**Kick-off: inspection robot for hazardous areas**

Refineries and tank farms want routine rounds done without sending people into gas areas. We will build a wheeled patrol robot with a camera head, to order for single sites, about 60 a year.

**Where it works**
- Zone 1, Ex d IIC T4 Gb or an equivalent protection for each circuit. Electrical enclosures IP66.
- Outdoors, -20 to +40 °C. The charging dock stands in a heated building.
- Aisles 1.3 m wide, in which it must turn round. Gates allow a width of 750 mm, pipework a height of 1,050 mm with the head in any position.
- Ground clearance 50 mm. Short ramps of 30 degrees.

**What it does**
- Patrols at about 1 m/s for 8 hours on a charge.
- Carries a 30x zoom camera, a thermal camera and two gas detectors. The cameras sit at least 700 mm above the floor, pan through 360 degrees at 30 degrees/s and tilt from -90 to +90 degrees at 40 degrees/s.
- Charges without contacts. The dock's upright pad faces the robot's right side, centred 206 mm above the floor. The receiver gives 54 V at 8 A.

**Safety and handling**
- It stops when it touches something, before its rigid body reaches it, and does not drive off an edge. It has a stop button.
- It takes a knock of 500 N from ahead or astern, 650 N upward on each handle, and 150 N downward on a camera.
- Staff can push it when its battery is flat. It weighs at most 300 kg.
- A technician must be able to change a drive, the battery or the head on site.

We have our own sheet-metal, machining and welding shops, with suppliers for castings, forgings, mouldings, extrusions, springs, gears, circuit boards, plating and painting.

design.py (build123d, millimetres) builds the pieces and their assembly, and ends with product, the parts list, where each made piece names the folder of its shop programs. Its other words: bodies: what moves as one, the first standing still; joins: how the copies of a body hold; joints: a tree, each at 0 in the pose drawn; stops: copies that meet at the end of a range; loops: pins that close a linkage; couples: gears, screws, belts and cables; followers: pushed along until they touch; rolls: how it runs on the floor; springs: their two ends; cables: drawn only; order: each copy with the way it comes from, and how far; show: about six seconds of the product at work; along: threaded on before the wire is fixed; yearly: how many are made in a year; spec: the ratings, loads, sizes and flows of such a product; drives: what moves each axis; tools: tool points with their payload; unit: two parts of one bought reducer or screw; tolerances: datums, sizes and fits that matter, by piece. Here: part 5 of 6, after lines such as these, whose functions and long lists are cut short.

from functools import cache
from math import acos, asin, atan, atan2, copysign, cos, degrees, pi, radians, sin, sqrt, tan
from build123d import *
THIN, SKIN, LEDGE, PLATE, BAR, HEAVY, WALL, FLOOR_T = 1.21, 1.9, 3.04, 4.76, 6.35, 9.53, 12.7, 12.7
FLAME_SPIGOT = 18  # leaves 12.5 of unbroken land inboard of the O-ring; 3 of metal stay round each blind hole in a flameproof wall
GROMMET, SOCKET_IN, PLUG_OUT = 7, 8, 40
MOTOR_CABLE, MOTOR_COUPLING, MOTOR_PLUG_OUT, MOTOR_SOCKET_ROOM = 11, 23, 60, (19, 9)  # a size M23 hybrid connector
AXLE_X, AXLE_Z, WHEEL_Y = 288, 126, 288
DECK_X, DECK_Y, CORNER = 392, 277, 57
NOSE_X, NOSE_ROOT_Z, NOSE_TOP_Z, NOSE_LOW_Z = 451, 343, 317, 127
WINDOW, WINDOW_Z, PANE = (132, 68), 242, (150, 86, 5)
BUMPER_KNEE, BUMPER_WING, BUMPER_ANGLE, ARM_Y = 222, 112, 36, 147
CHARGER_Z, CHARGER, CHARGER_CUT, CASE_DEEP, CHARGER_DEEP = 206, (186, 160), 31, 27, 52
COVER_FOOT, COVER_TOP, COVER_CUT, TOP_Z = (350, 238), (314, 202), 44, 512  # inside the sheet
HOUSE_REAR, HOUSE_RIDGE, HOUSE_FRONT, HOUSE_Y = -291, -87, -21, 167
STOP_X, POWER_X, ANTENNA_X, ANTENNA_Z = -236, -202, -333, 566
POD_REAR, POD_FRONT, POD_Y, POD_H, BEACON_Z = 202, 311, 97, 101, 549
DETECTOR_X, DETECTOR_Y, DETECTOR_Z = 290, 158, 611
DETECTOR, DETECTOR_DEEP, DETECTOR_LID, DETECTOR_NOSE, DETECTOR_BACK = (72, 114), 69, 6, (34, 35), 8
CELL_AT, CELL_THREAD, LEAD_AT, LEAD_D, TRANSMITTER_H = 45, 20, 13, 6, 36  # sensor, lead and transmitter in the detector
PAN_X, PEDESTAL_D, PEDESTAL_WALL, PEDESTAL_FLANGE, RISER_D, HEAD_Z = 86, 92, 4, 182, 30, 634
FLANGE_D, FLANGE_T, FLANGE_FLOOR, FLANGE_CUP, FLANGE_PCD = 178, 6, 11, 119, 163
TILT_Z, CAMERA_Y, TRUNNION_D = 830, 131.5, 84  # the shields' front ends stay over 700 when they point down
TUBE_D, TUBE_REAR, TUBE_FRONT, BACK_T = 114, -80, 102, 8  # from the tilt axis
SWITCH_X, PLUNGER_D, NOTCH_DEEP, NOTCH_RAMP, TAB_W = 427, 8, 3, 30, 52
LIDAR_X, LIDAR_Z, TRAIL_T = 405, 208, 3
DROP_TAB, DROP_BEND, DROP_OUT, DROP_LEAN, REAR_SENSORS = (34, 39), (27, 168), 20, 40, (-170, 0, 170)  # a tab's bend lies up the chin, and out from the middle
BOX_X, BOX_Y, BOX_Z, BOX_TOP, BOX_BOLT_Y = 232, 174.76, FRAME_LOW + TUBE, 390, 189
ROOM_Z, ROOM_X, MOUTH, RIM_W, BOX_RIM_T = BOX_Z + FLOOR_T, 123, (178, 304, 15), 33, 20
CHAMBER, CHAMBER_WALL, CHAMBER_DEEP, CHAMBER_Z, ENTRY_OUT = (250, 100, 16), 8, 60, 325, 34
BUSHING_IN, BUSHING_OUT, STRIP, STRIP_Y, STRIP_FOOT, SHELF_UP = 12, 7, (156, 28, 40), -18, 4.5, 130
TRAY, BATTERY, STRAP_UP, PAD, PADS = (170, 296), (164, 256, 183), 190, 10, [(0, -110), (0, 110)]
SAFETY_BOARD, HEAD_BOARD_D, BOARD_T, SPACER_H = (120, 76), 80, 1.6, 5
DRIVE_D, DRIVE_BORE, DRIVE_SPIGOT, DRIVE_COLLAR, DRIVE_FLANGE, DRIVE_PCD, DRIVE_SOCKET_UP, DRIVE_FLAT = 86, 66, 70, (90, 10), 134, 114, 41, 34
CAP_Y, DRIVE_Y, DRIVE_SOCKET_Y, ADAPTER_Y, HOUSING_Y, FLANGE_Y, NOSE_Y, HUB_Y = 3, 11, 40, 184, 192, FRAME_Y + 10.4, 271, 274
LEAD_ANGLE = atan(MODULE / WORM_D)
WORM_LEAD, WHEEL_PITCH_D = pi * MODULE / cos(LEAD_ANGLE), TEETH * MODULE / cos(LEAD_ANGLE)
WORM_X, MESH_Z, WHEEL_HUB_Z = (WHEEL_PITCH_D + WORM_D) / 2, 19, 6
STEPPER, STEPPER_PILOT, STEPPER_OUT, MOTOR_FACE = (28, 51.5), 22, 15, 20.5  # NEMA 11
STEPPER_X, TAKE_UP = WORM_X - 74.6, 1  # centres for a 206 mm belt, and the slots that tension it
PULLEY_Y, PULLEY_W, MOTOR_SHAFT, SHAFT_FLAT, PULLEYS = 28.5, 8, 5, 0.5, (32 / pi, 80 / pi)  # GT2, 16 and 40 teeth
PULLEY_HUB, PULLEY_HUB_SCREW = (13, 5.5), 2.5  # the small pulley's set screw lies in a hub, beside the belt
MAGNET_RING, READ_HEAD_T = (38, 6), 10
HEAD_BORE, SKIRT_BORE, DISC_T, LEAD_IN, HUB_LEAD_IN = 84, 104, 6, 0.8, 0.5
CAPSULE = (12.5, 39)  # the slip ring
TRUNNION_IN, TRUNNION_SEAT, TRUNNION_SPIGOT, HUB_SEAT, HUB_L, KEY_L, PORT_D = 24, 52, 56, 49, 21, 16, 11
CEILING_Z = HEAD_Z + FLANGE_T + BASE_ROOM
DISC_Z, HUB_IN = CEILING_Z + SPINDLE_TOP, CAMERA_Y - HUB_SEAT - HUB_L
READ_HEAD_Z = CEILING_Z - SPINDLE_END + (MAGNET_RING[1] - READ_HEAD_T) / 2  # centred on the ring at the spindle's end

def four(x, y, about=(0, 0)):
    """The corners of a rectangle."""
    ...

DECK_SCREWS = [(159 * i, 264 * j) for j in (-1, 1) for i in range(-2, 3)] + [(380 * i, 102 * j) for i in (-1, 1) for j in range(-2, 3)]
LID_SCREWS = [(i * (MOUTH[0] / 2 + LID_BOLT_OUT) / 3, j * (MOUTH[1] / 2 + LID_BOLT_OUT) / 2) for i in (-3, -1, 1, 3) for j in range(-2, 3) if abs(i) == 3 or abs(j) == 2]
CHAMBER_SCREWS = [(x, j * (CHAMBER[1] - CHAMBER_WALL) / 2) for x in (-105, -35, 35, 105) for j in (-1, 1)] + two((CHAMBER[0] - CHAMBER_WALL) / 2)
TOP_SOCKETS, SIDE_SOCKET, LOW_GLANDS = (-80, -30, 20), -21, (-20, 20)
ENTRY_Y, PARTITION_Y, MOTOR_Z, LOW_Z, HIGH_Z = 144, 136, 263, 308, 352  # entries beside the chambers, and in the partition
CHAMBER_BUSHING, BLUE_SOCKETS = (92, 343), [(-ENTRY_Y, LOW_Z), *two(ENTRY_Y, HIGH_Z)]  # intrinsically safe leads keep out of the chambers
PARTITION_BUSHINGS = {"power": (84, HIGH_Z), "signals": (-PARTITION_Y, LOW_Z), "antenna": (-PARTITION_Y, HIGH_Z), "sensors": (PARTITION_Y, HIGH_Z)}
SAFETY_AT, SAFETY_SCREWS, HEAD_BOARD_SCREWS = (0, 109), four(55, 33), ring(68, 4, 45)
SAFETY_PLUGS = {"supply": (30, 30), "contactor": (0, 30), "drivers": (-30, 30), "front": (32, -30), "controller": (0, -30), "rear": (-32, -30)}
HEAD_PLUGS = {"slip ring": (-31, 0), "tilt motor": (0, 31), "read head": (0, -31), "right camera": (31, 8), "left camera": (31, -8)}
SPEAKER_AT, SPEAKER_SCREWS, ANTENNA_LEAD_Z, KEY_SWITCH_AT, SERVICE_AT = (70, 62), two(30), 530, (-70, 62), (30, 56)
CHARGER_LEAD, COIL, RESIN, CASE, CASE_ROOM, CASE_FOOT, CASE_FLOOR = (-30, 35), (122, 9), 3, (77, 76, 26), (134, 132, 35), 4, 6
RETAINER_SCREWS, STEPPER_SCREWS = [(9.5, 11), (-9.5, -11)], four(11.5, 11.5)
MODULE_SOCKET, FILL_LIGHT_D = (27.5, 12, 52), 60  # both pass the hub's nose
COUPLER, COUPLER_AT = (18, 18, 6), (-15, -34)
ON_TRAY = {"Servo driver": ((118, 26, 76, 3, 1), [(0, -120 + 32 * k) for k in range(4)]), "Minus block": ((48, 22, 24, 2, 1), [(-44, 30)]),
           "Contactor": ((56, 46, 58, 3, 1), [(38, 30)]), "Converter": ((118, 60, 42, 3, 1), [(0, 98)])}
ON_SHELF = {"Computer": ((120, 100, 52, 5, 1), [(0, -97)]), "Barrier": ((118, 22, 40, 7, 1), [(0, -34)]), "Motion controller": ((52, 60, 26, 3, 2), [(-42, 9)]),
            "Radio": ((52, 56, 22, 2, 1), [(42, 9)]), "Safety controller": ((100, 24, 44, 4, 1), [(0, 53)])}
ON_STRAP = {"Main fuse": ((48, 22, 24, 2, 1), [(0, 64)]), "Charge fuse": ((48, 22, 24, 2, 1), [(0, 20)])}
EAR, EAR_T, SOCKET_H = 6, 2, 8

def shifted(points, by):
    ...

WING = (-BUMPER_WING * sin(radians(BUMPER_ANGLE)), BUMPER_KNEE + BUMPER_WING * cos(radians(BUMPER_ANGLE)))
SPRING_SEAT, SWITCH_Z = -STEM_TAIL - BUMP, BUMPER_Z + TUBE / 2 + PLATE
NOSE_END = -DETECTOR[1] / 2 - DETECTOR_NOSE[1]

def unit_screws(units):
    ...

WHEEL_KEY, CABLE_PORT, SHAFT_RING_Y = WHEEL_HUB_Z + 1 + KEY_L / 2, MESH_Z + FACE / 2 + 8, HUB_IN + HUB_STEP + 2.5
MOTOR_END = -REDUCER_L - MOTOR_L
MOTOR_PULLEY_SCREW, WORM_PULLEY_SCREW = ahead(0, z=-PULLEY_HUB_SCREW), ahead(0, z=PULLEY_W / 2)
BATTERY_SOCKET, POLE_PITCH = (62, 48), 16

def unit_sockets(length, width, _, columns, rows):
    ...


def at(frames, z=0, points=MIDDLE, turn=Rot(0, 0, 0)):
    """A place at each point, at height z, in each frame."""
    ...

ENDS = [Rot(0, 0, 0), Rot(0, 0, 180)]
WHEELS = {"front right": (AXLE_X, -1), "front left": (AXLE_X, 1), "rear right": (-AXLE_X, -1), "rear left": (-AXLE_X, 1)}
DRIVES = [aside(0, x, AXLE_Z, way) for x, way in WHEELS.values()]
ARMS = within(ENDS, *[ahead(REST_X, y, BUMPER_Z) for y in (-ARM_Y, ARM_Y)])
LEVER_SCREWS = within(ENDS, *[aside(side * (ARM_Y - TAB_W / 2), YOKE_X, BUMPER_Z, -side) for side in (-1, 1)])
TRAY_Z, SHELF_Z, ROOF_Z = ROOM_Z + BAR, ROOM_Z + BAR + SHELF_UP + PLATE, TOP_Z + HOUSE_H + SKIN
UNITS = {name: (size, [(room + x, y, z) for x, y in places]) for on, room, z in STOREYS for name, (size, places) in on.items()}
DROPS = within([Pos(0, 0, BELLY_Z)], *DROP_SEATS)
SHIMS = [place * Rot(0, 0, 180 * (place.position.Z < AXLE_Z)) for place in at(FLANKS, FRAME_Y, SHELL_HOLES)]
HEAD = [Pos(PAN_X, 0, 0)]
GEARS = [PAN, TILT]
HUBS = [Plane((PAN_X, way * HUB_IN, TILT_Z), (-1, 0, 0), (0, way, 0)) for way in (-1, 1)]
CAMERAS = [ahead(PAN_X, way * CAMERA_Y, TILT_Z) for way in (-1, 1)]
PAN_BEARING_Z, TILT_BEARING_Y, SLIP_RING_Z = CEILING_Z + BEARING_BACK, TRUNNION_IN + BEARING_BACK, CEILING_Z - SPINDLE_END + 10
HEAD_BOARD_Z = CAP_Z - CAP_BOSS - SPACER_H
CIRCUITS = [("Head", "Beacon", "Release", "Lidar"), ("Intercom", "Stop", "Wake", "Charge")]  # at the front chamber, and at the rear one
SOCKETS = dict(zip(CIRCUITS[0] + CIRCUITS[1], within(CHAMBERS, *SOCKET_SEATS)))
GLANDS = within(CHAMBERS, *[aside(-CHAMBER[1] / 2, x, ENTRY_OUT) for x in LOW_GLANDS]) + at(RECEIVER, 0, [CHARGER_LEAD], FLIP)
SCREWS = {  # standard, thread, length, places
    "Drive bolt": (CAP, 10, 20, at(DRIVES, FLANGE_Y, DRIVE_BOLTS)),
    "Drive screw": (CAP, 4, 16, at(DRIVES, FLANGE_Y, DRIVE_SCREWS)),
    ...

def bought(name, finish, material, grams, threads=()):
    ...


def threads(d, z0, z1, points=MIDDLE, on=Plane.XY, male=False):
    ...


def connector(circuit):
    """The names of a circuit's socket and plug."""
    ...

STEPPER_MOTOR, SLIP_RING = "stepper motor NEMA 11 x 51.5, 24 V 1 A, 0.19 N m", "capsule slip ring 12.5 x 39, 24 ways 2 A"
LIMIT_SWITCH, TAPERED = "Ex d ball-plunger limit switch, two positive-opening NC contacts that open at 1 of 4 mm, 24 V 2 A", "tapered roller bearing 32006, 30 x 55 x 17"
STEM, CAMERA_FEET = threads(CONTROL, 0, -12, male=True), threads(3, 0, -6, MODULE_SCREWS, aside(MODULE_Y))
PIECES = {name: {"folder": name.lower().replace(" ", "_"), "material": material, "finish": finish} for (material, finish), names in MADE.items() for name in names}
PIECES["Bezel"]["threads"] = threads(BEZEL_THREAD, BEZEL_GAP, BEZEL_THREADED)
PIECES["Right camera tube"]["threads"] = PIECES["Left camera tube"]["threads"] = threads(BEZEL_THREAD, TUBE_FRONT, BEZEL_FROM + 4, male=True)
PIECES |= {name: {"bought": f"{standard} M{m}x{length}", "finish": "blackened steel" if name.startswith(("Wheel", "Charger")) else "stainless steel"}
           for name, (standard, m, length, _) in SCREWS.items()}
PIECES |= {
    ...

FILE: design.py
    "Beacon": bought("Ex mb LED alarm beacon M22, 24 V 2 W", "#a82a35 plastic", "PC", 130, STEM),
    "Antenna": bought("Ex ia Wi-Fi and 4G stub antenna M22", "#77797c plastic", "ASA", 70, STEM),
    "Intercom": bought("Ex mb loudspeaker and microphone, 24 V 3 W", "black plastic", "PC", 140, threads(4, 0, 7, SPEAKER_SCREWS)),
    "Limit switch": bought(LIMIT_SWITCH, "black plastic", "PBT-GF30", 55),
    "Switch plunger": bought(LIMIT_SWITCH, "stainless steel", "stainless steel", 9),
    "Gas sensor": bought("Ex ia gas sensor head M20 x 1.5 with sintered filter", "stainless steel", "stainless steel", 55, threads(CELL_THREAD, 0, 18, male=True)),
    "Transmitter": bought("Ex ia IIC T4 potted gas transmitter module, RS-485, 24 V 0.5 W", "#1f5c38 plastic", "PC", 90),
    "Charging coil": bought("litz receiver coil on ferrite, 122 x 9", "copper", "copper", 380),
    "Rectifier": bought("potted receiver module for contactless charging, 54 V 8 A", "black plastic", "aluminium", 240),
    "Stepper": bought(STEPPER_MOTOR, "black paint", "steel", 150, threads(2.5, 0, -3.5, STEPPER_SCREWS)),
    "Stepper rotor": bought(STEPPER_MOTOR, "steel", "steel", 50),
    "Motor pulley": bought("timing pulley GT2, 16 teeth, bore 5, with hub", "aluminium", "aluminium", 3, threads(3, PULLEY_HUB[0] / 2, 2, on=MOTOR_PULLEY_SCREW)),
    "Worm pulley": bought("timing pulley GT2, 40 teeth, bore 6", "aluminium", "aluminium", 11, threads(3, PULLEYS[1] / 2, 2.5, on=WORM_PULLEY_SCREW)),
    "Belt": bought("timing belt GT2 206 x 6", "black rubber", "rubber CR", 2),
    "Pan encoder ring": bought("magnet ring for an absolute encoder, bore 22", "dark grey plastic", "steel", 25),
    "Tilt encoder ring": bought("magnet ring for an absolute encoder, bore 28", "dark grey plastic", "steel", 18),
    "Read head": bought("absolute encoder read head, 18 bit, SPI, 5 V 0.5 W", "#1f5c38 plastic", "PBT-GF30", 8),
    "Slip ring case": bought(SLIP_RING, "black plastic", "PC", 8),
    "Slip ring core": bought(SLIP_RING, "brass", "brass", 4),
    "Glass window": bought("toughened glass disc 104 x 8", "#1c1c1c plastic", "glass", 170),
    "Germanium window": bought("carbon-coated germanium disc 50 x 8", "#1c1c1c plastic", "glass", 84),
    "Window demister": bought("self-limiting PTC window foil 24 V 3 W with thermostat and thermal fuse", "#a8641e plastic", "PET", 3),
    "Zoom camera": bought("zoom camera block 1920 x 1080, 30 x, 24 V 5 W", "dark grey paint", "aluminium", 300, CAMERA_FEET),
    "Thermal camera": bought("thermal camera core 384 x 288, 24 V 3 W", "dark grey paint", "aluminium", 240, CAMERA_FEET),
    "Fill light": bought("LED ring on an aluminium board, 24 V 2 W", "white paint", "aluminium", 25),
}


def some(name, *numbers):
    return [f"{name}-{n}" for n in numbers]


def share(name, k, each):
    """The copies of a piece in the k-th assembly (from 1) that has so many of them."""
    return some(name, *range((k - 1) * each + 1, k * each + 1))


def every(screw):
    return share(screw, 1, len(SCREWS[screw][3]))


def kit(k, *names):
    """The k-th copy of each of these pieces."""
    return [f"{name}-{k}" for name in names]


def joined(how, copy, others):
    return [[other, copy, how] for other in others]


BODIES = {"chassis": []}
for k, wheel in enumerate(WHEELS, 1):
    BODIES[f"{wheel} wheel"] = (kit(k, "Axle", "Axle tab washer", "Axle nut", "Reducer carrier", "Wheel plate", "Tyre") + share("Wheel bearing cone", k, 2)
                                + share("Rim half", k, 2) + share("Wheel screw", k, 3))
    BODIES[f"{wheel} rotor"] = kit(k, "Motor rotor")
BODIES["column"] = (kit(1, "Column", "Column floor", "Column cap", "Head board", "Pan spindle", "Spindle O ring", "Spindle nut", "Pan encoder ring", "Slip ring case",
                        "Worm wheel", "Spindle tab washer", "Wheel spacer", "Bearing spacer", "Key", "Head O ring", "Cap O ring")
                    + kit(2, "Worm carrier", "Stepper", "Belt", "Read head")
                    + [c for name in ("Trunnion", "Trunnion O ring", "Tilt seal", "Head bush", "Stop pin", "Head bearing inner") for c in share(name, 1, 2)]
                    + [c for name in ("Head bearing outer", "Worm bearing outer", "Retainer", "Read head screw") for c in share(name, 2, 2)]
                    + [c for name in ("Carrier screw", "Retainer screw", "Stepper screw", "Board screw", "Board spacer") for c in share(name, 2, 4)]
                    + every("Floor screw") + every("Spindle screw") + every("Cap screw") + every("Trunnion screw"))
BODIES["cameras"] = (kit(1, "Tilt shaft", "Port sleeve", "Tilt encoder ring", "Right camera tube", "Left camera tube", "Glass window", "Germanium window", "Window demister",
                         "Thermal front", "Window gasket", "Window ring", "Zoom camera", "Thermal camera", "Fill light", "Lens ring", "Right shield", "Left shield")
                     + kit(2, "Worm wheel", "Wheel spacer") + some("Key", 2, 3, 4) + some("Head bearing inner", 3, 4) + some("Head O ring", 2, 3) + share("Shield spacer", 1, 4)
                     + [c for name in ("Camera hub", "Bezel", "Camera back", "Camera sled", "Shaft O ring", "Hub O ring", "Window O ring", "Shaft potting") for c in share(name, 1, 2)]
                     + [c for name in ("Hub screw", "Hub set screw", "Hub dog screw", "Back screw", "Sled screw", "Module screw", "Shield screw", "Window screw") for c in every(name)])
for k, axis in enumerate(("pan", "tilt"), 1):
    BODIES[f"{axis} worm"] = kit(k, "Worm", "Worm pulley") + share("Worm bearing inner", k, 2) + kit(k + 2, "Pulley screw")
    BODIES[f"{axis} rotor"] = kit(k, "Stepper rotor", "Motor pulley", "Pulley screw")
BUMPERS = {"front bumper": 1, "rear bumper": -1}
for k, bumper in enumerate(BUMPERS, 1):
    BODIES[bumper] = kit(k, "Bumper") + [c for name in ("Bumper arm", "Arm yoke", "Yoke screw", "Lever screw", "Tube plug") for c in share(name, k, 2)]
    BODIES[f"{bumper} rod"] = kit(k, "Torsion rod") + share("Rod lever", k, 2)
BODIES |= {f"plunger {k}": kit(k, "Switch plunger") for k in (1, 2, 3, 4)}

# Frame and box are MIG welded; shell, cover, housings and bumpers are TIG welded and ground flush.
RIGHT_WELLS, LEFT_WELLS, PEDESTAL_PINS = (1, 4), (2, 3), some("Dowel", 17, 18)
JOINS = [
    *[j for k in (1, 2) for name in ("Cross tube", "End tube", "Belly bar") for j in joined("weld", f"Frame plate-{k}", some(name, 1, 2))],
    *joined("weld", "Box floor-1", some("Box side", 1, 2) + some("Box end", 1, 2) + ["Box partition-1"]),
    *joined("weld", "Box rim-1", some("Box side", 1, 2) + some("Box end", 1, 2) + ["Box partition-1"]),
    *joined("weld", "Deck ring-1", kit(1, "Right panel", "Left panel", "Nose panel", "Tail panel")),
    *joined("weld", "Right panel-1", some("Arch roof", *RIGHT_WELLS) + some("Well wall", *RIGHT_WELLS) + some("Handle doubler", 1, 2) + ["Charger hood-1"]),
    *joined("weld", "Left panel-1", some("Arch roof", *LEFT_WELLS) + some("Well wall", *LEFT_WELLS) + some("Handle doubler", 3, 4)),
    *joined("weld", "Nose panel-1", some("Well wall", 1, 2) + ["Window frame-1"]),
    *joined("weld", "Tail panel-1", some("Well wall", 3, 4)),
    *joined("weld", "Cover-1", ["Cover flange-1"] + some("Bracket doubler", 1, 2)),
    *joined("weld", "Housing wall-1", kit(1, "Housing roof", "Housing front", "Antenna bracket") + share("Cleat", 1, 4)),
    *joined("weld", "Housing roof-1", ["Housing front-1"]),
    *joined("weld", "Beacon hood-1", ["Beacon back-1"] + share("Cleat", 2, 4)),
    *joined("weld", "Pedestal tube-1", kit(1, "Pedestal foot", "Pedestal flange")),
    *joined("press", "Right panel-1", share("Charger nut", 1, 4)),
    *joined("press", "Head base-1", kit(1, "Pan bush", "Pan seal") + some("Head bearing outer", 1, 2)), ["Pan snap ring-1", "Head base-1", "snap"],
    *joined("press", "Bridge-1", PEDESTAL_PINS), *joined("press", "Pedestal flange-1", some("Head dowel", 1, 2)),
    *joined("glue", "Tilt shaft-1", some("Shaft potting", 1, 2)),  # they part the head into rooms of under two litres
    *joined("glue", "Pan spindle-1", kit(1, "Pan encoder ring", "Slip ring case")),
    *joined("glue", "Glass window-1", kit(1, "Bezel", "Window demister")),
    ["Tilt encoder ring-1", "Tilt shaft-1", "glue"], ["Germanium window-1", "Thermal front-1", "glue"], ["Front pane-1", "Nose panel-1", "glue"],
    *joined("glue", "Zoom camera-1", kit(1, "Fill light", "Lens ring")),
    *joined("glue", "Battery strap-1", some("Battery pad", 1, 2)),
    ["Rectifier-1", "Charger case-1", "glue"], ["Charging coil-1", "Rectifier-1", "glue"],
    ["Riser sleeve-1", "Pedestal foot-1", "press"], ["Port sleeve-1", "Tilt shaft-1", "press"],
]
for k in (1, 2):
    JOINS += (joined("weld", f"End tube-{k}", share("Switch tab", k, 2)) + joined("press", f"End tube-{k}", share("Bumper guide", k, 2))
              + joined("glue", f"End tube-{k}", share("Rebound pad", k, 2))
              + joined("weld", f"Box side-{k}", some("Box end", 1, 2) + ["Box partition-1"]) + joined("weld", f"Box end-{k}", kit(k, "Chamber"))
              + joined("weld", f"Bumper-{k}", share("Bumper arm", k, 2)) + joined("press", f"Bumper-{k}", share("Tube plug", k, 2))
              + joined("press", f"Detector case-{k}", kit(k, "Nozzle", "Lead seal")) + joined("glue", f"Nozzle-{k}", kit(k, "Vent membrane"))
              + joined("press", f"Trunnion-{k}", kit(k, "Tilt seal", "Head bush", "Stop pin") + [f"Head bearing outer-{k + 2}"])
              + joined("weld", f"Torsion rod-{k}", share("Rod lever", k, 2)) + joined("press", f"Worm-{k}", share("Worm bearing inner", k, 2)))
for k in (1, 2, 3, 4):
    JOINS += ([[f"Arch roof-{k}", f"Well wall-{k}", "weld"], [f"Handle-{k}", f"Handle doubler-{k}", "weld"]]
              + joined("press", f"Bearing housing-{k}", kit(k, "Axle bush", "Axle seal") + share("Wheel bearing cup", k, 2) + share("Dowel", k, 4))
              + joined("press", f"Adapter-{k}", share("Dowel", k, 4)) + joined("press", f"Bumper guide-{k}", share("Slide bush", k, 2))
              + joined("press", f"Axle-{k}", share("Wheel bearing cone", k, 2)) + joined("glue", f"Tyre-{k}", share("Rim half", k, 2)))

# Order of assembly. Each weldment is welded, machined and coated before anything is fitted to it; the steps show only the fitting
UP, DOWN, FRONT, BACK, LEFT, RIGHT = (Vector(v) for v in ((0, 0, 1), (0, 0, -1), (1, 0, 0), (-1, 0, 0), (0, 1, 0), (0, -1, 0)))


def put(copies, way=None, travel=40, **more):
    return {"put": [copies] if isinstance(copies, str) else copies} | ({"from": tuple(way), "travel": travel} if way else {}) | more


def built(name, steps, way=None, travel=40, **more):
    """A group that is built aside, and then put in."""
    return [{"group": name, "steps": steps}, put(f"@{name}", way, travel, **more)]


def motor_part(kind, k):
    """The socket or plug of the k-th drive; the odd drives are on the right."""
    return f"{('Left', 'Right')[k % 2]} motor {kind}-{(k + 1) // 2}"


def drive_steps(k, out):
    """The tapered bearings come apart, and each ring is pressed by its own face, never through the rollers.
    A split plate under the axle's flange pushes the seal flush with the housing's nose, and is drawn out before the inner cone goes on."""
    inner, outer = 2 * k - 1, 2 * k
    axle = [put(f"Axle-{k}"), put(f"Axle seal-{k}", -out, 90), put(f"Wheel bearing cone-{outer}", -out, 90)]
    gearmotor = [put(kit(k, "Reducer case", "Reducer carrier", "Motor stator", "Motor rotor", "Motor brake", "Motor encoder")),
                 put(f"Adapter-{k}", out), put(share("Reducer screw", k, 4), out)]
    return built(f"drive {k}", [
        put(f"Bearing housing-{k}"), put(f"Axle bush-{k}", out, 60), put(f"Wheel bearing cup-{outer}", out), put(f"Wheel bearing cup-{inner}", -out),
        *built(f"axle {k}", axle, out, 90), put(f"Wheel bearing cone-{inner}", -out),
        put(f"Axle tab washer-{k}", -out), put(f"Axle nut-{k}", -out), put(share("Dowel", k, 4), -out), put(f"Housing O ring-{k}", -out),
        *built(f"gearmotor {k}", gearmotor, -out), put(f"Drive tube-{k}", -out, 220), put(share("Drive screw", k, 6), out, 90), put(motor_part("socket", k), UP),
        *built(f"drive cap {k}", [put(f"Drive cap-{k}"), put(f"Drive cap O ring-{k}", out)], -out),
        put(share("Drive cap screw", k, 6), -out)], out, 240) + [put(share("Drive bolt", k, 6), out, 90), put(motor_part("plug", k), UP)]


def wheel_steps(k, out):
    return built(f"wheel {k}", [put(f"Tyre-{k}"), put(f"Rim half-{2 * k - 1}", -out, 60), put(f"Rim half-{2 * k}", out, 60)], out, 80) + [
        put(f"Wheel plate-{k}", out, 60), put(share("Wheel screw", k, 3), out, 70)]


def entry_steps(k, out):
    """All that passes an end wall is screwed in while the box is open and empty."""
    sockets = share("Sensor socket", 1, 3) if k == 1 else some("Sensor socket", 4, 5) + ["Antenna socket-1"]
    return [put(f"Line bushing-{k}", out, 80), put(share("Motor gland", k, 2), out), put(sockets, out), put([c.replace("socket", "plug") for c in sockets], out)]


def chamber_steps(k, out):
    entries = [put(c, Plane(SOCKETS[circuit]).z_dir, 12) for circuit in CIRCUITS[k - 1] for c in kit(1, *connector(circuit))]
    return [put(f"Terminal strip-{k}", out, 70), put(share("Strip screw", k, 2), out, 70), *entries,
            *[put(gland, DOWN, 12) for gland in share("Gland", k, 2)], put(f"Chamber gasket-{k}", out), put(f"Chamber lid-{k}", out),
            put(share("Chamber screw", k, len(CHAMBER_SCREWS)), out)]


def box_steps():
    on_tray, on_strap = len(unit_screws(ON_TRAY)), len(unit_screws(ON_STRAP))
    weldment = [put("Box floor-1"), put("Box partition-1", UP), put("Box side-1", RIGHT), put("Box side-2", LEFT), put("Box rim-1", UP),
                put("Box end-1", FRONT), put("Box end-2", BACK), put("Chamber-1", FRONT), put("Chamber-2", BACK)]
    entries = [*[put(f"Line bushing-{k}", path=[(80, 0, 0), (0, -y, 130)]) for k, (y, _) in enumerate(PARTITION_BUSHINGS.values(), 3)],
               put(some("Motor gland", 5, 6), path=[(-55, 0, 0), (0, 0, 180)]), *entry_steps(1, FRONT), *entry_steps(2, BACK)]
    tray = [put("Tray-1"), put(share("Servo driver", 1, 4) + kit(1, "Minus block", "Contactor", "Converter"), UP), put(every("Unit screw")[:on_tray], UP, 100),
            put(share("Shelf post", 1, 4), UP, 100)]
    shelf = [put("Shelf-1"), put(kit(1, *ON_SHELF), UP), put(every("Unit screw")[on_tray:-on_strap], UP, 70), put(share("Board spacer", 1, 4), UP),
             put("Safety board-1", UP), put(share("Board screw", 1, 4), UP)]
    strap = [put("Battery strap-1"), put(some("Battery pad", 1, 2), DOWN), put(kit(1, *ON_STRAP), UP), put(every("Unit screw")[-on_strap:], UP, 50)]
    lids = [step for k in (1, 2) for step in built(f"box lid {k}", [put(f"Box lid-{k}"), put(share("Lid handle", k, 2), UP), put(share("Lid handle screw", k, 4), UP, 50)], UP)]
    return built("flameproof box", [
        *weldment, *entries, put("Battery tray-1", UP, 300), put(share("Battery post", 1, 4), UP, 300), put("Battery-1", UP, 300),
        *built("battery strap", strap, UP, 120), put(every("Strap screw"), UP, 120),
        *built("driver tray", tray, UP, 300), put(share("Tray washer", 1, 4), UP, 300), put(every("Tray screw"), UP, 300),
        *built("computer shelf", shelf, UP, 160), put(every("Shelf screw"), UP, 160), *chamber_steps(1, FRONT), *chamber_steps(2, BACK),
        put(some("Lid O ring", 1, 2), UP), *lids, put(share("Sealing washer", 1, 2 * len(LID_SCREWS)), UP), put(every("Lid screw"), UP)], UP, 340) + [
        put(every("Box bolt"), DOWN, 70)]


def shell_steps():
    shims = [put(f"Shell shim-{k}", DOWN, 50) if z < AXLE_Z else put(f"Shell shim-{k}", path=[(0, 0, 50), (copysign(AXLE_X, x) - x, 0, 0), (0, 0, 250)])
             for k, (x, _, z) in enumerate((place.position for place in SHIMS), 1)]
    return built("shell", [
        put("Right panel-1"), put(some("Handle doubler", 1, 2), LEFT), put(some("Handle", 1, 2), RIGHT), put("Charger hood-1", RIGHT),
        put(some("Arch roof", *RIGHT_WELLS), LEFT, 70), put(some("Well wall", *RIGHT_WELLS), LEFT), put("Deck ring-1", UP),
        put("Nose panel-1", FRONT), put("Tail panel-1", BACK), put("Window frame-1", BACK),
        *built("left side", [put("Left panel-1"), put(some("Handle doubler", 3, 4), RIGHT), put(some("Handle", 3, 4), LEFT),
                             put(some("Arch roof", *LEFT_WELLS), RIGHT, 70), put(some("Well wall", *LEFT_WELLS), RIGHT)], LEFT, 80),
        put(share("Charger nut", 1, 4), LEFT), put("Front pane-1", BACK), put(some("Rear sensor", 1, 2, 3), BACK), put(some("Panel nut", 11, 12, 13), FRONT)], UP, 450) + [
        *shims, put(share("Shell screw", 1, 6), RIGHT), put(share("Shell screw", 2, 6), LEFT)]


def bumper_steps(k, out):
    wings = [Vector(WING[0], side * (WING[1] - BUMPER_KNEE)).normalized() * out.X for side in (-1, 1)]
    bar = [put(f"Bumper-{k}"), put(share("Bumper arm", k, 2), -out), *[put(plug, way) for plug, way in zip(share("Tube plug", k, 2), wings)],
           put(share("Bumper spring", k, 2), -out, 80)]
    lifted = {plunger: tuple(UP * NOTCH_DEEP) for plunger in share("Switch plunger", k, 2)}  # by the chamfers of the arms
    return built(f"bumper {k}", bar, out, 130, aside=lifted) + [
        put(share("Arm yoke", k, 2), path=[tuple(out * -14), (0, 0, -42), tuple(out * 34), (0, 0, -100)]), put(share("Yoke screw", k, 2), DOWN, 80),
        *[put(f"Lever screw-{n}", path=[tuple(Plane(LEVER_SCREWS[n - 1]).z_dir * 30), (0, 0, -42), tuple(out * 25), (0, 0, -100)]) for n in (2 * k - 1, 2 * k)]]


def rod_steps(k, left):
    ends = [put(f"{name}-{n}", way) for name in ("Rod lever", "Pillow block") for n, way in ((2 * k - 1, -left), (2 * k, left))]
    return built(f"torsion rod {k}", [put(f"Torsion rod-{k}"), *ends], UP, 60) + [put(share("Pillow screw", k, 4), UP)]


def guide_steps(k, out):
    bushes = [put(f"Bumper guide-{k}"), put(f"Slide bush-{2 * k - 1}", -out), put(f"Slide bush-{2 * k}", out)]
    return [put(f"Switch tab-{k}", UP), put(f"Rebound pad-{k}", -out, 25), put(f"Guide pin-{k}", out, 90), *built(f"bumper guide {k}", bushes, out, 70),
            put(kit(k, "Limit switch", "Switch plunger"), UP), put(share("Switch screw", k, 2), UP)]


def detector_steps(k):
    nozzle = [put(f"Nozzle-{k}"), put(f"Vent membrane-{k}", LEFT)]
    lid = [put(f"Detector lid-{k}"), put(f"Transmitter-{k}", BACK), put(share("Transmitter screw", k, 2), BACK, 50)]
    return built(f"detector {k}", [
        put(f"Detector case-{k}"), *built(f"breather {k}", nozzle, RIGHT), put(f"Gas sensor-{k}", DOWN, 50), put(f"Lead seal-{k}", DOWN),
        put(f"Detector O ring-{k}", FRONT), *built(f"detector lid {k}", lid, FRONT, 50), put(share("Detector lid screw", k, 4), FRONT),
        put(f"Detector bracket-{k}", BACK), put(share("Detector screw", k, 4), BACK)], UP, 120)


def cover_steps():
    housing = [put("Housing wall-1"), put(share("Cleat", 1, 4), DOWN), put("Antenna bracket-1", BACK), put("Housing front-1", FRONT), put("Housing roof-1", UP),
               put(kit(1, "Stop button", "Power button", "Antenna"), UP, 60), put("Panel nut-1", DOWN), put("Panel nut-2", DOWN), put("Panel nut-3", DOWN),
               put("Key switch-1", BACK, 60), put("Panel nut-5", FRONT, 50), put("Antenna grommet-1", BACK, 10), put("Intercom-1", FRONT, 10), put(every("Intercom screw"), BACK)]
    beacon = [put("Beacon plate-1"), put("Beacon-1", FRONT), put("Panel nut-4", BACK)]
    pod = [put("Beacon hood-1"), put(some("Cleat", 5, 6), DOWN), put(some("Cleat", 7, 8), FRONT), put("Beacon back-1", BACK), put("Service socket-1", BACK),
           put("Panel nut-6", FRONT), *built("beacon", beacon, FRONT), put(every("Beacon plate screw"), FRONT)]
    return [put("Cover gasket-1", UP, 140), put(share("Gasket washer", 1, len(DECK_SCREWS)), UP, 140), *built("cover", [
        put("Cover-1"), put("Cover flange-1", DOWN), put(some("Bracket doubler", 1, 2), DOWN, 140), put(some("Detector grommet", 1, 2), UP),
        *built("rear housing", housing, UP), *built("beacon housing", pod, UP), put(every("Cleat screw"), DOWN, 140),
        *detector_steps(1), *detector_steps(2), put(every("Bracket screw"), UP)], UP, 140), put(every("Deck screw"), UP)]


def cartridge_steps(k, **way):
    along, across = GEARS[k - 1].y_dir, GEARS[k - 1].x_dir
    steps = [put(f"Worm carrier-{k}"), put(f"Worm-{k}", along, 60)]
    for n, side in ((2 * k - 1, along), (2 * k, -along)):
        steps += [put(kit(n, "Worm bearing inner", "Worm bearing outer"), side), put(f"Retainer-{n}", side), put(share("Retainer screw", n, 2), side)]
    steps += [put(kit(k, "Stepper", "Stepper rotor"), -along, 70), put(share("Stepper screw", k, 4), along),
              put(kit(k, "Motor pulley", "Worm pulley"), along), put(f"Pulley screw-{k}", -across, 15), put(f"Pulley screw-{k + 2}", across, 15),
              put(f"Belt-{k}", in_place="wound")]  # the endless belt is walked over the flanges, and tensioned by the motor's slots
    return built(f"worm cartridge {k}", steps, **way) + [put(share("Carrier screw", k, 4), GEARS[k - 1].z_dir, 90)]


def trunnion_steps(k, out):
    steps = [put(f"Trunnion-{k}"), put(f"Tilt seal-{k}", -out), put(f"Head bush-{k}", -out), put(kit(k + 2, "Head bearing inner", "Head bearing outer"), -out),
             put(f"Trunnion O ring-{k}", -out), put(f"Stop pin-{k}", out)]
    steps += [put("Read head-2", -out), put(share("Read head screw", 2, 2), -out)] if k == 2 else []
    return built(f"trunnion {k}", steps, out, 90) + [put(share("Trunnion screw", k, 4), out)]


def camera_steps(k, side, out, module, window):
    """The open tube goes on the shaft; the cable is drawn out at its back and plugged into the insert, which then closes it."""
    insert = [put(f"Camera back-{k}"), put(f"Head O ring-{k + 1}", FRONT), put(f"Camera sled-{k}", FRONT), put(share("Sled screw", k, 2), FRONT),
              put(module[0], UP), *[put(c, FRONT) for c in module[1:]], put(share("Module screw", k, 2), DOWN)]
    tube = [put(f"{side} camera tube-1"), put(f"Hub O ring-{k}", -out), put(f"Camera hub-{k}", -out), put(share("Hub screw", k, 4), -out), put(f"Window O ring-{k}", FRONT), *window]
    return [put(f"Shaft O ring-{k}", out), *built(f"camera {k}", tube, out, 50), put(f"Hub dog screw-{k}", HUBS[k - 1].y_dir), put(f"Hub set screw-{k}", BACK),
            *built(f"camera insert {k}", insert, BACK, 200), put(share("Back screw", k, 6), BACK),
            put(share("Shield spacer", k, 2), UP), put(f"{side} shield-1", UP, 100), put(share("Shield screw", k, 2), UP)]

def head_steps():
    """The cap goes on last, once the leads of slip ring, tilt drive and cameras are plugged into its board."""
    into_mesh = {"lead": pi * WHEEL_PITCH_D / tan(LEAD_ANGLE), "at": (PAN_X, 0, TILT_Z)}  # the wheel turns along its helix as it meets the worm
    shaft = [put("Tilt shaft-1"), put("Key-2", BACK), put("Worm wheel-2", RIGHT, 110), put("Wheel spacer-2", RIGHT, 90), put("Tilt encoder ring-1", LEFT, 90),
             put("Port sleeve-1", DOWN), put(some("Shaft potting", 1, 2), in_place="poured")]
    floor = [put("Pan spindle-1"), put("Spindle O ring-1", UP), put("Column floor-1", UP), put("Head O ring-1", UP), put(every("Spindle screw"), DOWN)]
    cap = [put("Column cap-1"), put("Cap O ring-1", DOWN), put(share("Board spacer", 2, 4), DOWN), put("Head board-1", DOWN), put(share("Board screw", 2, 4), DOWN)]
    column = [put("Column-1"), *trunnion_steps(1, RIGHT), *cartridge_steps(2, path=[(0, 4, 0), (0, 0, 150)]), *built("tilt shaft", shaft, LEFT, 170, **into_mesh),
              *trunnion_steps(2, LEFT), *built("column floor", floor, DOWN, 70), put(every("Floor screw"), DOWN, 60)]
    flange = [put("Head flange-1"), put("Base O ring-1", UP), put(some("Read head spacer", 1, 2), UP), put("Read head-1", UP), put(share("Read head screw", 1, 2), UP),
              *[put(c, DOWN) for c in kit(2, "Socket", "Plug")], put("Lead coupler-1", UP)]
    glass = built("window 1", [put("Bezel-1"), put("Glass window-1", BACK), put("Window demister-1", BACK)], FRONT)
    germanium = built("window 2", [put("Thermal front-1"), *[put(c, BACK) for c in kit(1, "Germanium window", "Window gasket", "Window ring")],
                                   put(every("Window screw"), BACK)], FRONT) + [put("Bezel-2", FRONT)]
    return built("head", [
        put("Head base-1"), put(kit(1, "Head bearing inner", "Head bearing outer"), UP, 50), put("Pan bush-1", UP), put("Bearing spacer-1", UP),
        put(kit(2, "Head bearing inner", "Head bearing outer"), UP), put("Pan snap ring-1", UP), put("Pan seal-1", UP),
        *cartridge_steps(1, way=DOWN, travel=70), *built("column", column, UP, 100),
        put("Wheel spacer-1", DOWN, 70), put("Worm wheel-1", DOWN, 60, **into_mesh), put("Key-1", DOWN, 60), put("Spindle tab washer-1", DOWN), put("Spindle nut-1", DOWN),
        put("Pan encoder ring-1", DOWN), put(kit(1, "Slip ring case", "Slip ring core"), DOWN, 60), *built("head flange", flange, DOWN), put(every("Base screw"), DOWN)], UP, 60) + [
        *[put(screw, UP, 80) for screw in every("Head screw")], put(some("Key", 3, 4), BACK),
        *camera_steps(1, "Right", RIGHT, kit(1, "Zoom camera", "Fill light", "Lens ring"), glass),
        *camera_steps(2, "Left", LEFT, ["Thermal camera-1"], germanium),
        *built("column cap", cap, UP), put(every("Cap screw"), UP)]


ORDER = [
    put("Frame plate-1"), put([c for name in ("Cross tube", "End tube", "Belly bar") for c in some(name, 1, 2)], LEFT), put("Frame plate-2", LEFT),
    *[step for k, arm in enumerate(ARMS, 1) for step in guide_steps(k, Plane(arm).z_dir)], *rod_steps(1, LEFT), *rod_steps(2, RIGHT),
    *[step for k, drive in enumerate(DRIVES, 1) for step in drive_steps(k, drive.z_dir)],
    *box_steps(),
    *built("bridge", [put("Bridge-1"), put(PEDESTAL_PINS, UP)], UP, 100), put(share("Bridge screw", 1, 4), RIGHT), put(share("Bridge screw", 2, 4), LEFT),
    *built("lidar", [put("Lidar bracket-1"), put("Lidar-1", UP), put(every("Lidar screw"), DOWN)], UP), put(every("Lidar foot screw"), UP),
    *shell_steps(), *bumper_steps(1, FRONT), *bumper_steps(2, BACK),
    *built("charger", [put("Charger case-1"), put(f"Gland-{len(GLANDS)}", LEFT), put("Rectifier-1", RIGHT), put("Charging coil-1", RIGHT), put("Charger gasket-1", RIGHT),
                       put("Charger cover-1", RIGHT), put(every("Charger cover screw"), LEFT, 50), put(every("Charger plug screw"), FRONT)], RIGHT, 80),
    put(every("Charger screw"), RIGHT, 80),
    *built("belly", [put("Belly plate-1"), *[put(f"Drop sensor-{k}", Plane(seat).z_dir) for k, seat in enumerate(DROPS, 1)],
                     *[put(f"Panel nut-{k}", -Plane(seat).z_dir) for k, seat in enumerate(DROPS, 7)]], DOWN, 70),
    put(every("Belly screw"), DOWN), put("Earthing strap-1", DOWN), put(every("Earthing screw"), DOWN),
    *[step for k, drive in enumerate(DRIVES, 1) for step in wheel_steps(k, drive.z_dir)],
    *cover_steps(),
    *built("pedestal", [put("Pedestal tube-1"), put("Pedestal foot-1", DOWN), put("Pedestal flange-1", UP), put(some("Head dowel", 1, 2), UP)], UP, 180),
    put(every("Pedestal screw"), UP, 140), put("Riser sleeve-1", UP, 140),
    *head_steps(),
]

# Supply rails. The 48 V rail runs in single cores, red and black; each other cable is sheathed, and carries both poles of what it feeds.
#   48 V, 60 A fuse, 120 A for a second: battery -> main fuse -> contactor -> four servo drivers (12 A, 30 A peak each) -> minus block -> battery.
#     The converter hangs before the contactor, so that a stop leaves the computer on.
#   24 V, 6 A: converter -> safety board. One 3 A fuse feeds, through both relays, the contactor's coil, the drivers' safe torque off, the brakes
#     and the head's steppers; a second feeds controllers, barrier, drivers' logic, cameras, lidar, beacon and intercom.
#   12 V, 8 A: converter -> computer -> radio.   5 V, 0.5 A: head board -> its controller and both read heads.
#   54 V, 8 A: receiver coil -> rectifier -> rear chamber -> 10 A fuse and blocking diode -> battery, in 2 x 1.5 mm2; off the dock the line is dead.
#   Five Ex ia spurs, 28 V and 93 mA at most, blue: barrier -> sensor sockets -> each detector, each end's two drop sensors, and the three rear sensors,
#     on branched leads. Each sensor has its own RS-485 address, so that any blue plug works in any blue socket.
# Loads
#   Each wheel motor, with its brake and encoder: one unbroken hybrid cable (4 x 1.5 mm2, 2 x 0.5, 6 x 0.14) from its servo driver to its plug,
#     marked with its wheel at both ends.
#   Pan and tilt steppers and read heads: the head board; those of pan are reached back through the slip ring.
#   Cameras, fill light and demister: the head board, by one cable of 3 each side through the tilt shaft.
#   Stop button, front bumper and rear bumper: two NC loops each to the safety controller. It drops the relays, watches them and the contactor,
#     and stays off until the power button is pressed and let go; from a pressed bumper it allows one second's creep, to back away.
#   Speed: a driver whose wheel runs at over 0.3 m/s either way, by its encoder, takes the torque off and applies the brake.
#     The motion controller holds descents to 0.1 m/s, by its IMU; a safety-rated limit for them is still to be worked out.
#   Key switch: off shuts the battery down; on lets the power button wake it; held in its third position, with the stop button out, it frees
#     the brakes for pushing, from the 24 V rail or from the service socket.
#   Barrier, head board (RS-485), beacon, battery and servo drivers (CAN): the motion controller. Lidar, cameras and intercom: the computer.
#   Antenna: the radio, in coaxial cable throughout.
# Earth: screws on bare seats bond head, cover, shell and box to the frame, and the trailing strap bonds the frame to the floor.
CABLE_BEND, RIBBON = 3.2, 1.5  # in diameters; the thickness of a flat lead
RED, BLUE, HYBRID = ({"finish": f"{colour} rubber"} for colour in ("red", "blue", "orange"))


def cable(d, *corners, body="chassis", frame=Location(), finish="black rubber"):
    """Runs straight from corner to corner, and is bent round each; a fourth word puts a corner on another body."""
    spots, through = [(frame * Pos(*corner[:3])).position for corner in corners], []
    ways = [(b - a).normalized() for a, b in zip(spots, spots[1:])]
    for corner, spot, before, after in zip(corners, spots, [ways[0], *ways], [*ways, ways[-1]]):
        on, reach = (*corner, body)[3], CABLE_BEND * d * tan(radians(before.get_angle(after)) / 2)
        through += [[on, tuple(spot - before * reach), tuple(before)]] + [[on, tuple(spot + after * reach), tuple(after)]] * (reach > 0.01)
    return {"d": d, "finish": finish, "through": through}


def socket(name, n, beside=(0, 0), k=0):
    """The n-th socket of a unit in the box; cables that share one lie beside its middle."""
    size, (x, y, z) = UNITS[name][0], UNITS[name][1][k]
    return (*shifted(unit_sockets(*size), (x + beside[0], y + beside[1]))[n], z + size[2] + SOCKET_H)


def pole(n):
    """The battery's sockets: BMS, wake, charge, plus, minus."""
    return BATTERY_SOCKET[0] - ROOM_X, BATTERY_SOCKET[1] + (n - 2) * POLE_PITCH, ROOM_Z + SKIN + BATTERY[2] + SOCKET_H


def plug(name):
    """A keyed plug of the safety board, or of the head board, which hangs upside down."""
    if name in HEAD_PLUGS:
        return HEAD_PLUGS[name][0], -HEAD_PLUGS[name][1], HEAD_BOARD_Z - BOARD_T
    return ROOM_X + SAFETY_AT[0] + SAFETY_PLUGS[name][0], SAFETY_AT[1] + SAFETY_PLUGS[name][1], SHELF_Z + SPACER_H + BOARD_T


def rise(start, z, *via):
    """Straight up or down from a socket, and on at that height."""
    return [start] + [(x, y, z) for x, y in (start[:2], *via)]


def fall(z, end):
    """From height z straight to a socket."""
    return [(*end[:2], z), end]


def jumper(d, a, z, b, *via, **more):
    """From one upright socket to another, at height z."""
    return cable(d, *rise(a, z, *via), *fall(z, b), **more)


def partition(name, x, beside=(0, 0)):
    """From x, in either room, straight to a bushing in the partition."""
    (y, z), = shifted([PARTITION_BUSHINGS[name]], beside)
    return [(x, y, z), (WALL / 2 + (BUSHING_OUT if x > 0 else -BUSHING_IN), y, z)]


def chamber(x, beside=(0, 0)):
    """From x straight to the bushing of the nearer chamber."""
    (y, z), way = shifted([CHAMBER_BUSHING], beside)[0], 1 if x > 0 else -1
    return [(x, way * y, z), (way * (BOX_X - BUSHING_IN), way * y, z)]


def wall(n, x):
    """From x, inside or outside, straight to the n-th socket beside the nearer chamber."""
    (y, z), way = BLUE_SOCKETS[n], 1 if x > 0 else -1
    return [(x, way * y, z), (way * (BOX_X + (PLUG_OUT if abs(x) > BOX_X else -SOCKET_IN)), way * y, z)]


ENTRY_X, STRIP_TOP, STRIP_LOW, LOOP_LOW, LOOP_HIGH = BOX_X + ENTRY_OUT, CHAMBER_Z + STRIP[1] / 2, CHAMBER_Z - STRIP[1] / 2, 440, 476
SIDE_PLUG = (ENTRY_X, CHAMBER[0] / 2 + PLUG_OUT, CHAMBER_Z + SIDE_SOCKET)
TOP_PLUGS = [(ENTRY_X, y, CHAMBER_Z + CHAMBER[1] / 2 + PLUG_OUT) for y in TOP_SOCKETS]


def from_top(n, x, y):
    """From a plug on top of the chamber to x, y under the cover, through a loop that lets the cover be lifted and unplugged."""
    return rise(TOP_PLUGS[n], LOOP_LOW) + rise((190, TOP_SOCKETS[n], LOOP_LOW), LOOP_HIGH, (x, y))


def past_shelf(start, z, name, **more):
    """From a unit on the tray, up between shelf and wall, to a plug of the safety board."""
    gap = (plug(name)[0] - 21, BOX_Y - WALL - 7)
    return cable(4, *rise(start, z, gap), (*gap, LOW_Z), *fall(LOW_Z, plug(name)), **more)


def motor_cables():
    lane, socket_back = BOX_Y - WALL - 8, DRIVE_SOCKET_UP - SOCKET_IN + MOTOR_SOCKET_ROOM[1]
    for k, (way, s) in enumerate(((-1, -1), (1, -1), (1, 1), (-1, 1))):
        past_battery = [(52, PARTITION_Y), (-46, PARTITION_Y), (-76, lane), (-180, lane), (-208, ENTRY_Y)]
        via = ([(182, ENTRY_Y)] if way > 0 else past_battery) + [(way * 360, ENTRY_Y), (way * 360, 52)]
        yield jumper(MOTOR_CABLE, socket("Servo driver", 1, k=k), MOTOR_Z, (way * AXLE_X, s * DRIVE_SOCKET_Y, AXLE_Z + DRIVE_SOCKET_UP + MOTOR_PLUG_OUT),
                     *[(x, s * y) for x, y in via], **HYBRID)
    for drive in at(DRIVES):  # the gearmotor's own leads: three phases, brake and encoder
        for x in (-3, 0, 3):
            yield cable(2.4, (x, 30, ADAPTER_Y + MOTOR_END + 1), (x, 32, DRIVE_SOCKET_Y + 4), (x, socket_back, DRIVE_SOCKET_Y + 4), frame=drive, **HYBRID)
        yield cable(2.4, (6, 27.4, DRIVE_SOCKET_Y), (6, socket_back, DRIVE_SOCKET_Y), frame=drive)
        yield cable(2.4, (0, 20, 20), (0, 30.5, 27), (0, 30.5, DRIVE_SOCKET_Y - 0.5), (0, socket_back, DRIVE_SOCKET_Y - 0.5), frame=drive)


def power_cables():
    yield jumper(7, pole(3), 387, socket("Main fuse", 1), **RED)
    yield cable(7, *rise(socket("Main fuse", 0), 387, (-116, 100), (-62, 100)), *partition("power", -30, (4, 0)), **RED)
    yield cable(7, *rise(pole(4), HIGH_Z), partition("power", -30, (-4, 0))[1])
    yield cable(7, *rise(socket("Contactor", 0, (0, -3)), 232, (110, 66), (28, 88)), (28, 88, 296), *partition("power", 44, (4, 0)), **RED)
    yield cable(7, *rise(socket("Minus block", 0), 198, (28, 78)), (28, 78, 296), *partition("power", 44, (-4, 0)))
    yield jumper(4, socket("Contactor", 0, (4, 4)), 222, socket("Converter", 0, (3, 0)), **RED)
    yield jumper(4, socket("Minus block", 0, (5, 4)), 206, socket("Converter", 0, (-3, 0)))
    for k, (x, y) in enumerate(four(3, 3)):
        plus, minus, z, spread = socket("Servo driver", 2, (3, 0), k), socket("Servo driver", 2, (-3, 0), k), 246 - y, 10 - 2 * x
        yield jumper(5, socket("Contactor", 2, (-x, -y)), z, plus, (plus[0] + spread, plus[1] + 24), **RED)
        yield jumper(5, socket("Minus block", 1, (x, -y)), z, minus, (minus[0] - spread, x), *[(minus[0] - spread, plus[1] + 24)] * (k < 3))
    yield jumper(7, pole(2), 387, socket("Charge fuse", 1), **RED)
    yield cable(7, *rise(socket("Charge fuse", 0), 387, (-160, -30)), *chamber(-190, (-4, 4)), **RED)
    yield past_shelf(socket("Converter", 2), 210, "supply", **RED)
    yield cable(5, *rise(socket("Converter", 1), 214, (215, 40)), (215, 40, 322), (196, -10, 366), *fall(366, socket("Computer", 4)), **RED)


def control_cables():
    lane = 8 + WALL - BOX_Y
    yield past_shelf(socket("Contactor", 1), 224, "contactor")
    yield past_shelf(socket("Servo driver", 0, (3, 3), 3), 251, "drivers")
    yield cable(4, *rise(socket("Servo driver", 0, (-3, 3), 3), 240, (28, -4)), (28, -4, 323), *fall(323, socket("Motion controller", 0)))
    for k in range(3):  # CAN, safe torque off, logic supply and brakes, from driver to driver
        yield jumper(4, socket("Servo driver", 0, (0, 3), k), 239, socket("Servo driver", 0, (0, -3), k + 1))
    yield jumper(4, plug("controller"), 341, socket("Safety controller", 2))
    yield jumper(4, socket("Safety controller", 1), 341, socket("Motion controller", 4))
    yield jumper(4, socket("Motion controller", 2), 338, socket("Barrier", 0))
    yield jumper(4, socket("Motion controller", 1), 349, socket("Computer", 1))
    yield jumper(4, socket("Radio", 0), 349, socket("Computer", 2), (132, -20))
    yield cable(4, *rise(plug("front"), 339), *chamber(195, (4, -4)))
    yield cable(4, *rise(socket("Safety controller", 3), 347), *chamber(185, (4, 4)))
    yield cable(4, *rise(socket("Motion controller", 5), 339, (190, 28)), *chamber(205, (-4, -4)))
    yield cable(5, *rise(socket("Computer", 3), 356, (186, -20)), *chamber(200, (-4, 4)))
    to_rear = [(rise(socket("Computer", 0), 349, (56, -150)), (-4, 4)), (rise(socket("Safety controller", 0), 341, (44, 30), (44, -70)), (4, 4)),
               (rise(plug("rear"), 304, (46, 66), (34, 20)), (4, -4))]
    for start, (y, z) in to_rear:
        yield cable(4, *start, *partition("signals", 38, (y, z)))
        yield cable(4, *partition("signals", -30, (y, z))[::-1], (-55, lane + y * 0.75, LOW_Z + z), (-165, lane + y * 0.75, LOW_Z + z),
                    (-202 + y, lane + y * 0.75, CHAMBER_BUSHING[1] + z - 2), *chamber(-202 + y, (y / 2 + 4, z - 2)))
    yield cable(4, *rise(socket("Motion controller", 3), 332, (36, 8), (36, -30)), (46, -70, LOW_Z - 4), *partition("signals", 46, (-4, -4)))
    yield cable(4, *rise(pole(0), 342, (-24, -10), (-24, -70)), *partition("signals", -24, (-4, -4)))
    yield cable(3, *rise(pole(1), 339, (-88, 30), (-88, -60)), *chamber(-180, (-4, -4)))
    yield cable(4, *rise(socket("Radio", 1), 376, (60, -70)), *partition("antenna", 30))
    yield cable(4, *partition("antenna", -30)[::-1], (-55, lane, HIGH_Z), (-180, lane, HIGH_Z), *wall(2, -205))


def sensor_cables():
    lane = BOX_Y - WALL - 8
    yield cable(4, *rise(socket("Barrier", 6), 338, (206, -50), (206, -90)), *wall(0, 206), **BLUE)
    yield cable(4, *rise(socket("Barrier", 5), 384, (200, -90)), *wall(1, 206), **BLUE)
    yield cable(4, *rise(socket("Barrier", 4), 384, (200, 90)), *wall(2, 206), **BLUE)
    yield cable(5, *rise(socket("Barrier", 3), 386, (70, 120)), *partition("sensors", 35), **BLUE)
    for n, up in ((0, -3), (1, 3)):
        yield cable(4, *partition("sensors", -30, (0, up))[::-1], (-55, lane, HIGH_Z + up), (-180, lane, BLUE_SOCKETS[n][1]), *wall(n, -205), **BLUE)
    for end in ENDS:
        for tail, behind in zip(*[[place.position for place in at(DROPS[:2], z)] for z in (-30, -38)]):
            along = [(338, y, behind.Z) for y in (-90, copysign(140, behind.Y))]
            yield cable(4, *wall(0, 325)[::-1], (338, -90, LOW_Z), *along, tuple(behind), tuple(tail), frame=end, **BLUE)
    for y in REAR_SENSORS:
        yield cable(4, *wall(1, -330)[::-1], (-385, 100, 300), (-385, y, WINDOW_Z), (30 - NOSE_X, y, WINDOW_Z), **BLUE)
    for n, s in ((1, -1), (2, 1)):
        x, y = DETECTOR_X + LEAD_AT, s * DETECTOR_Y
        yield cable(4, *wall(n, 300)[::-1], (300, s * ENTRY_Y, LOOP_LOW), *rise((215, y, LOOP_LOW), LOOP_HIGH, (x, y)), (x, y, DETECTOR_Z - 12),
                    (DETECTOR_X + DETECTOR_DEEP - TRANSMITTER_H, y, DETECTOR_Z - 12), **BLUE)
        yield cable(2, (DETECTOR_X + CELL_AT - 5, y, DETECTOR_Z + NOSE_END + 44), (DETECTOR_X + CELL_AT - 5, y, DETECTOR_Z - 38), **BLUE)


def chamber_cables():
    (y, z), roof, side = CHAMBER_BUSHING, CHAMBER_Z + CHAMBER[1] / 2 - SOCKET_IN, (ENTRY_X, CHAMBER[0] / 2 - SOCKET_IN, SIDE_PLUG[2])
    for end in ENDS:
        yield cable(5, (BOX_X + BUSHING_OUT, y, z + 4), (256, y, z + 4), (256, 50, roof - 5), (256, 50, STRIP_TOP), frame=end)
        yield cable(5, (BOX_X + BUSHING_OUT, y, z - 4), (256, y, z - 4), (256, y, 292), *fall(292, (256, 40, STRIP_LOW)), frame=end)
        yield cable(5, side, (ENTRY_X, 100, side[2]), (ENTRY_X, 80, 292), *fall(292, (ENTRY_X, 52, STRIP_LOW)), frame=end)
        for top in TOP_SOCKETS:
            yield cable(5, (ENTRY_X, top, STRIP_TOP), (ENTRY_X, top, roof), frame=end)


def outside_cables():
    rear, panel, control_z = {"frame": ENDS[1]}, -HOUSE_REAR, TOP_Z + SPEAKER_AT[1]
    for end in ENDS:
        for y, arm in zip(LOW_GLANDS, (-ARM_Y, ARM_Y)):
            yield jumper(5, (ENTRY_X, y, STRIP_LOW), 230, (SWITCH_X - 7, arm, SWITCH_Z + 30), (ENTRY_X, arm), frame=end)
    yield cable(6, SIDE_PLUG, *[(x, y, SIDE_PLUG[2]) for x, y in ((ENTRY_X, 190), (320, 190), (335, 0))], (335, 0, WINDOW_Z), (LIDAR_X - 32, 0, WINDOW_Z))
    yield cable(7, SIDE_PLUG, (ENTRY_X, 192, SIDE_PLUG[2]), *[(-CHARGER_LEAD[0], y, CHARGER_Z + CHARGER_LEAD[1]) for y in (192, DECK_Y + 8)], **rear)
    yield jumper(7, TOP_PLUGS[0], LOOP_HIGH, (PAN_X, 0, HEAD_Z - PLUG_OUT), (PAN_X - 70, TOP_SOCKETS[0]), (PAN_X - 70, 0))
    yield cable(5, *from_top(1, 260, 0), (260, 0, BEACON_Z), (POD_FRONT + LEDGE - 30, 0, BEACON_Z))
    yield cable(5, *from_top(2, 260, SERVICE_AT[0]), *[(x, SERVICE_AT[0], TOP_Z + SERVICE_AT[1]) for x in (260, POD_REAR + 30)])
    yield cable(5, *from_top(0, 232, -SPEAKER_AT[0]), *[(x, -SPEAKER_AT[0], control_z) for x in (232, panel - SKIN - 30)], **rear)
    yield cable(5, *from_top(1, -STOP_X, 0), (-STOP_X, 0, ROOF_Z - 45), **rear)
    yield cable(5, *from_top(2, 230, 20), (230, 20, TOP_Z), *fall(555, (-POWER_X, -3, ROOF_Z - 45)), **rear)
    yield cable(4, *rise((-POWER_X, 4, ROOF_Z - 45), 568), *[(x, -KEY_SWITCH_AT[0], control_z) for x in (215, panel - 45)], **rear)
    yield cable(4, *wall(2, 300)[::-1], (300, ENTRY_Y, LOOP_LOW), *rise((200, 90, LOOP_LOW), LOOP_HIGH, (258, 0)), (258, 0, ANTENNA_LEAD_Z),
                *fall(ANTENNA_LEAD_Z, (-ANTENNA_X, 0, ANTENNA_Z - 18)), **rear)


def base_cables():
    """Two loops lie on the flange, and let it down 80 to be unplugged."""
    base, core, floor, (x, y) = {"frame": HEAD[0]}, SLIP_RING_Z - 6, HEAD_Z + FLANGE_FLOOR + 2, COUPLER_AT
    motor_end, reader = STEPPER[1] - MOTOR_FACE, READ_HEAD_Z + READ_HEAD_T / 2
    yield cable(RIBBON, *rise((0, 0, HEAD_Z + SOCKET_IN), floor, (4, y), (x + COUPLER[0] / 2, y)), **base)
    yield cable(RIBBON, *rise((-2, -1, core), floor, (-14, -19), (-30, -19), (-30, -4), (-55, -4), (-44, y), (x - COUPLER[0] / 2, y)), **base)
    yield cable(1.5, *rise((2, 0, core), floor, (16, -20), (16, -50), (38, -38), (52, -12)), (30, -7.5, reader), (21, 10.5, reader), **base)
    yield cable(1.5, *rise((-1, 2, core), floor, (-34, 6), (-38, 40)), *[(STEPPER_X, side, CEILING_Z - MESH_Z) for side in (40, motor_end)], **base)


def head_cables():
    """Each lead to the head board has a service loop, which lets the cap be lifted 80 and unplugged."""
    column, floor = {"body": "column", "frame": HEAD[0]}, DISC_Z + DISC_T + FLAME_SPIGOT + 3.5
    port, motor_end, motor_z = CABLE_PORT - TRUNNION_IN, STEPPER[1] - MOTOR_FACE, TILT_Z + STEPPER_X + STEPPER[0] / 2
    yield cable(5, *rise((0, 0, SLIP_RING_Z + CAPSULE[1]), floor, (32.5, 0), (32, -27.5), (0, -39), (-34.5, -22), (-34.5, 16)),
                (-33, 12, TILT_Z), *fall(878, plug("slip ring")), **column)
    yield cable(2, *rise(plug("tilt motor"), 885, (0, -14), (22, -14)), (24, -30, 880), (0, -38, 872), (-24, -29, 868), (-34, -18, 865), (-36, -6, TILT_Z + 14),
                *fall(TILT_Z - 15, (4 - motor_end, 4, motor_z)), **column)
    yield cable(2, *rise(plug("read head"), 885, (-24, 28), (-24, 14), (22, 14)), (22, 29, 876), (0, 34, 870), *fall(870, (0, TRUNNION_IN - 5, TILT_Z + 27.5)), **column)
    for s, camera in ((-1, "right camera"), (1, "left camera")):
        x, y, (_, up, front) = 1.6 * s, s * (CAMERA_Y - MODULE_SOCKET[0]), MODULE_SOCKET
        loop = [*rise((31, 16 + x, 878), floor + x, (17, 37), (x, 38), (x, 16 + x)), (x, 14, 800)]  # hangs under the shaft, and takes up the tilt too
        in_shaft = [(x, port, -21), (x, port, 1), (0, port + s * 30, 0), (0, y, 0), (0, y, -20), (28, y, -20), (28, y, up), (front, y, up)]
        yield cable(3, *rise(plug(camera), 886), *loop, *[(a, b, TILT_Z + c, "cameras") for a, b, c in in_shaft], **column)
    for (x, y), z in (((0, FILL_LIGHT_D / 2 - 3), TUBE_FRONT - 12), ((-20, 28), TUBE_FRONT - 1)):
        yield cable(1.5, (x, y, 70), (x, y, z), body="cameras", frame=CAMERAS[0].location)


def hinge(name, on, moves, plane, **more):
    return {"name": name, "type": "hinge", "on": on, "moves": moves, "at": tuple(plane.origin), "axis": tuple(plane.z_dir)} | more


def slide(name, point, way, travel):
    return {"name": name, "type": "slide", "on": "chassis", "moves": name, "at": point, "axis": tuple(way), "range": [0, travel]}


HEAD_AXES = ((1, "pan", "chassis", 30), (2, "tilt", "column", 40))

product = {
    "name": "Explosion-proof wheeled inspection robot",
    "yearly": 60,
    "pieces": PIECES,
    "bodies": BODIES,
    "joins": JOINS,
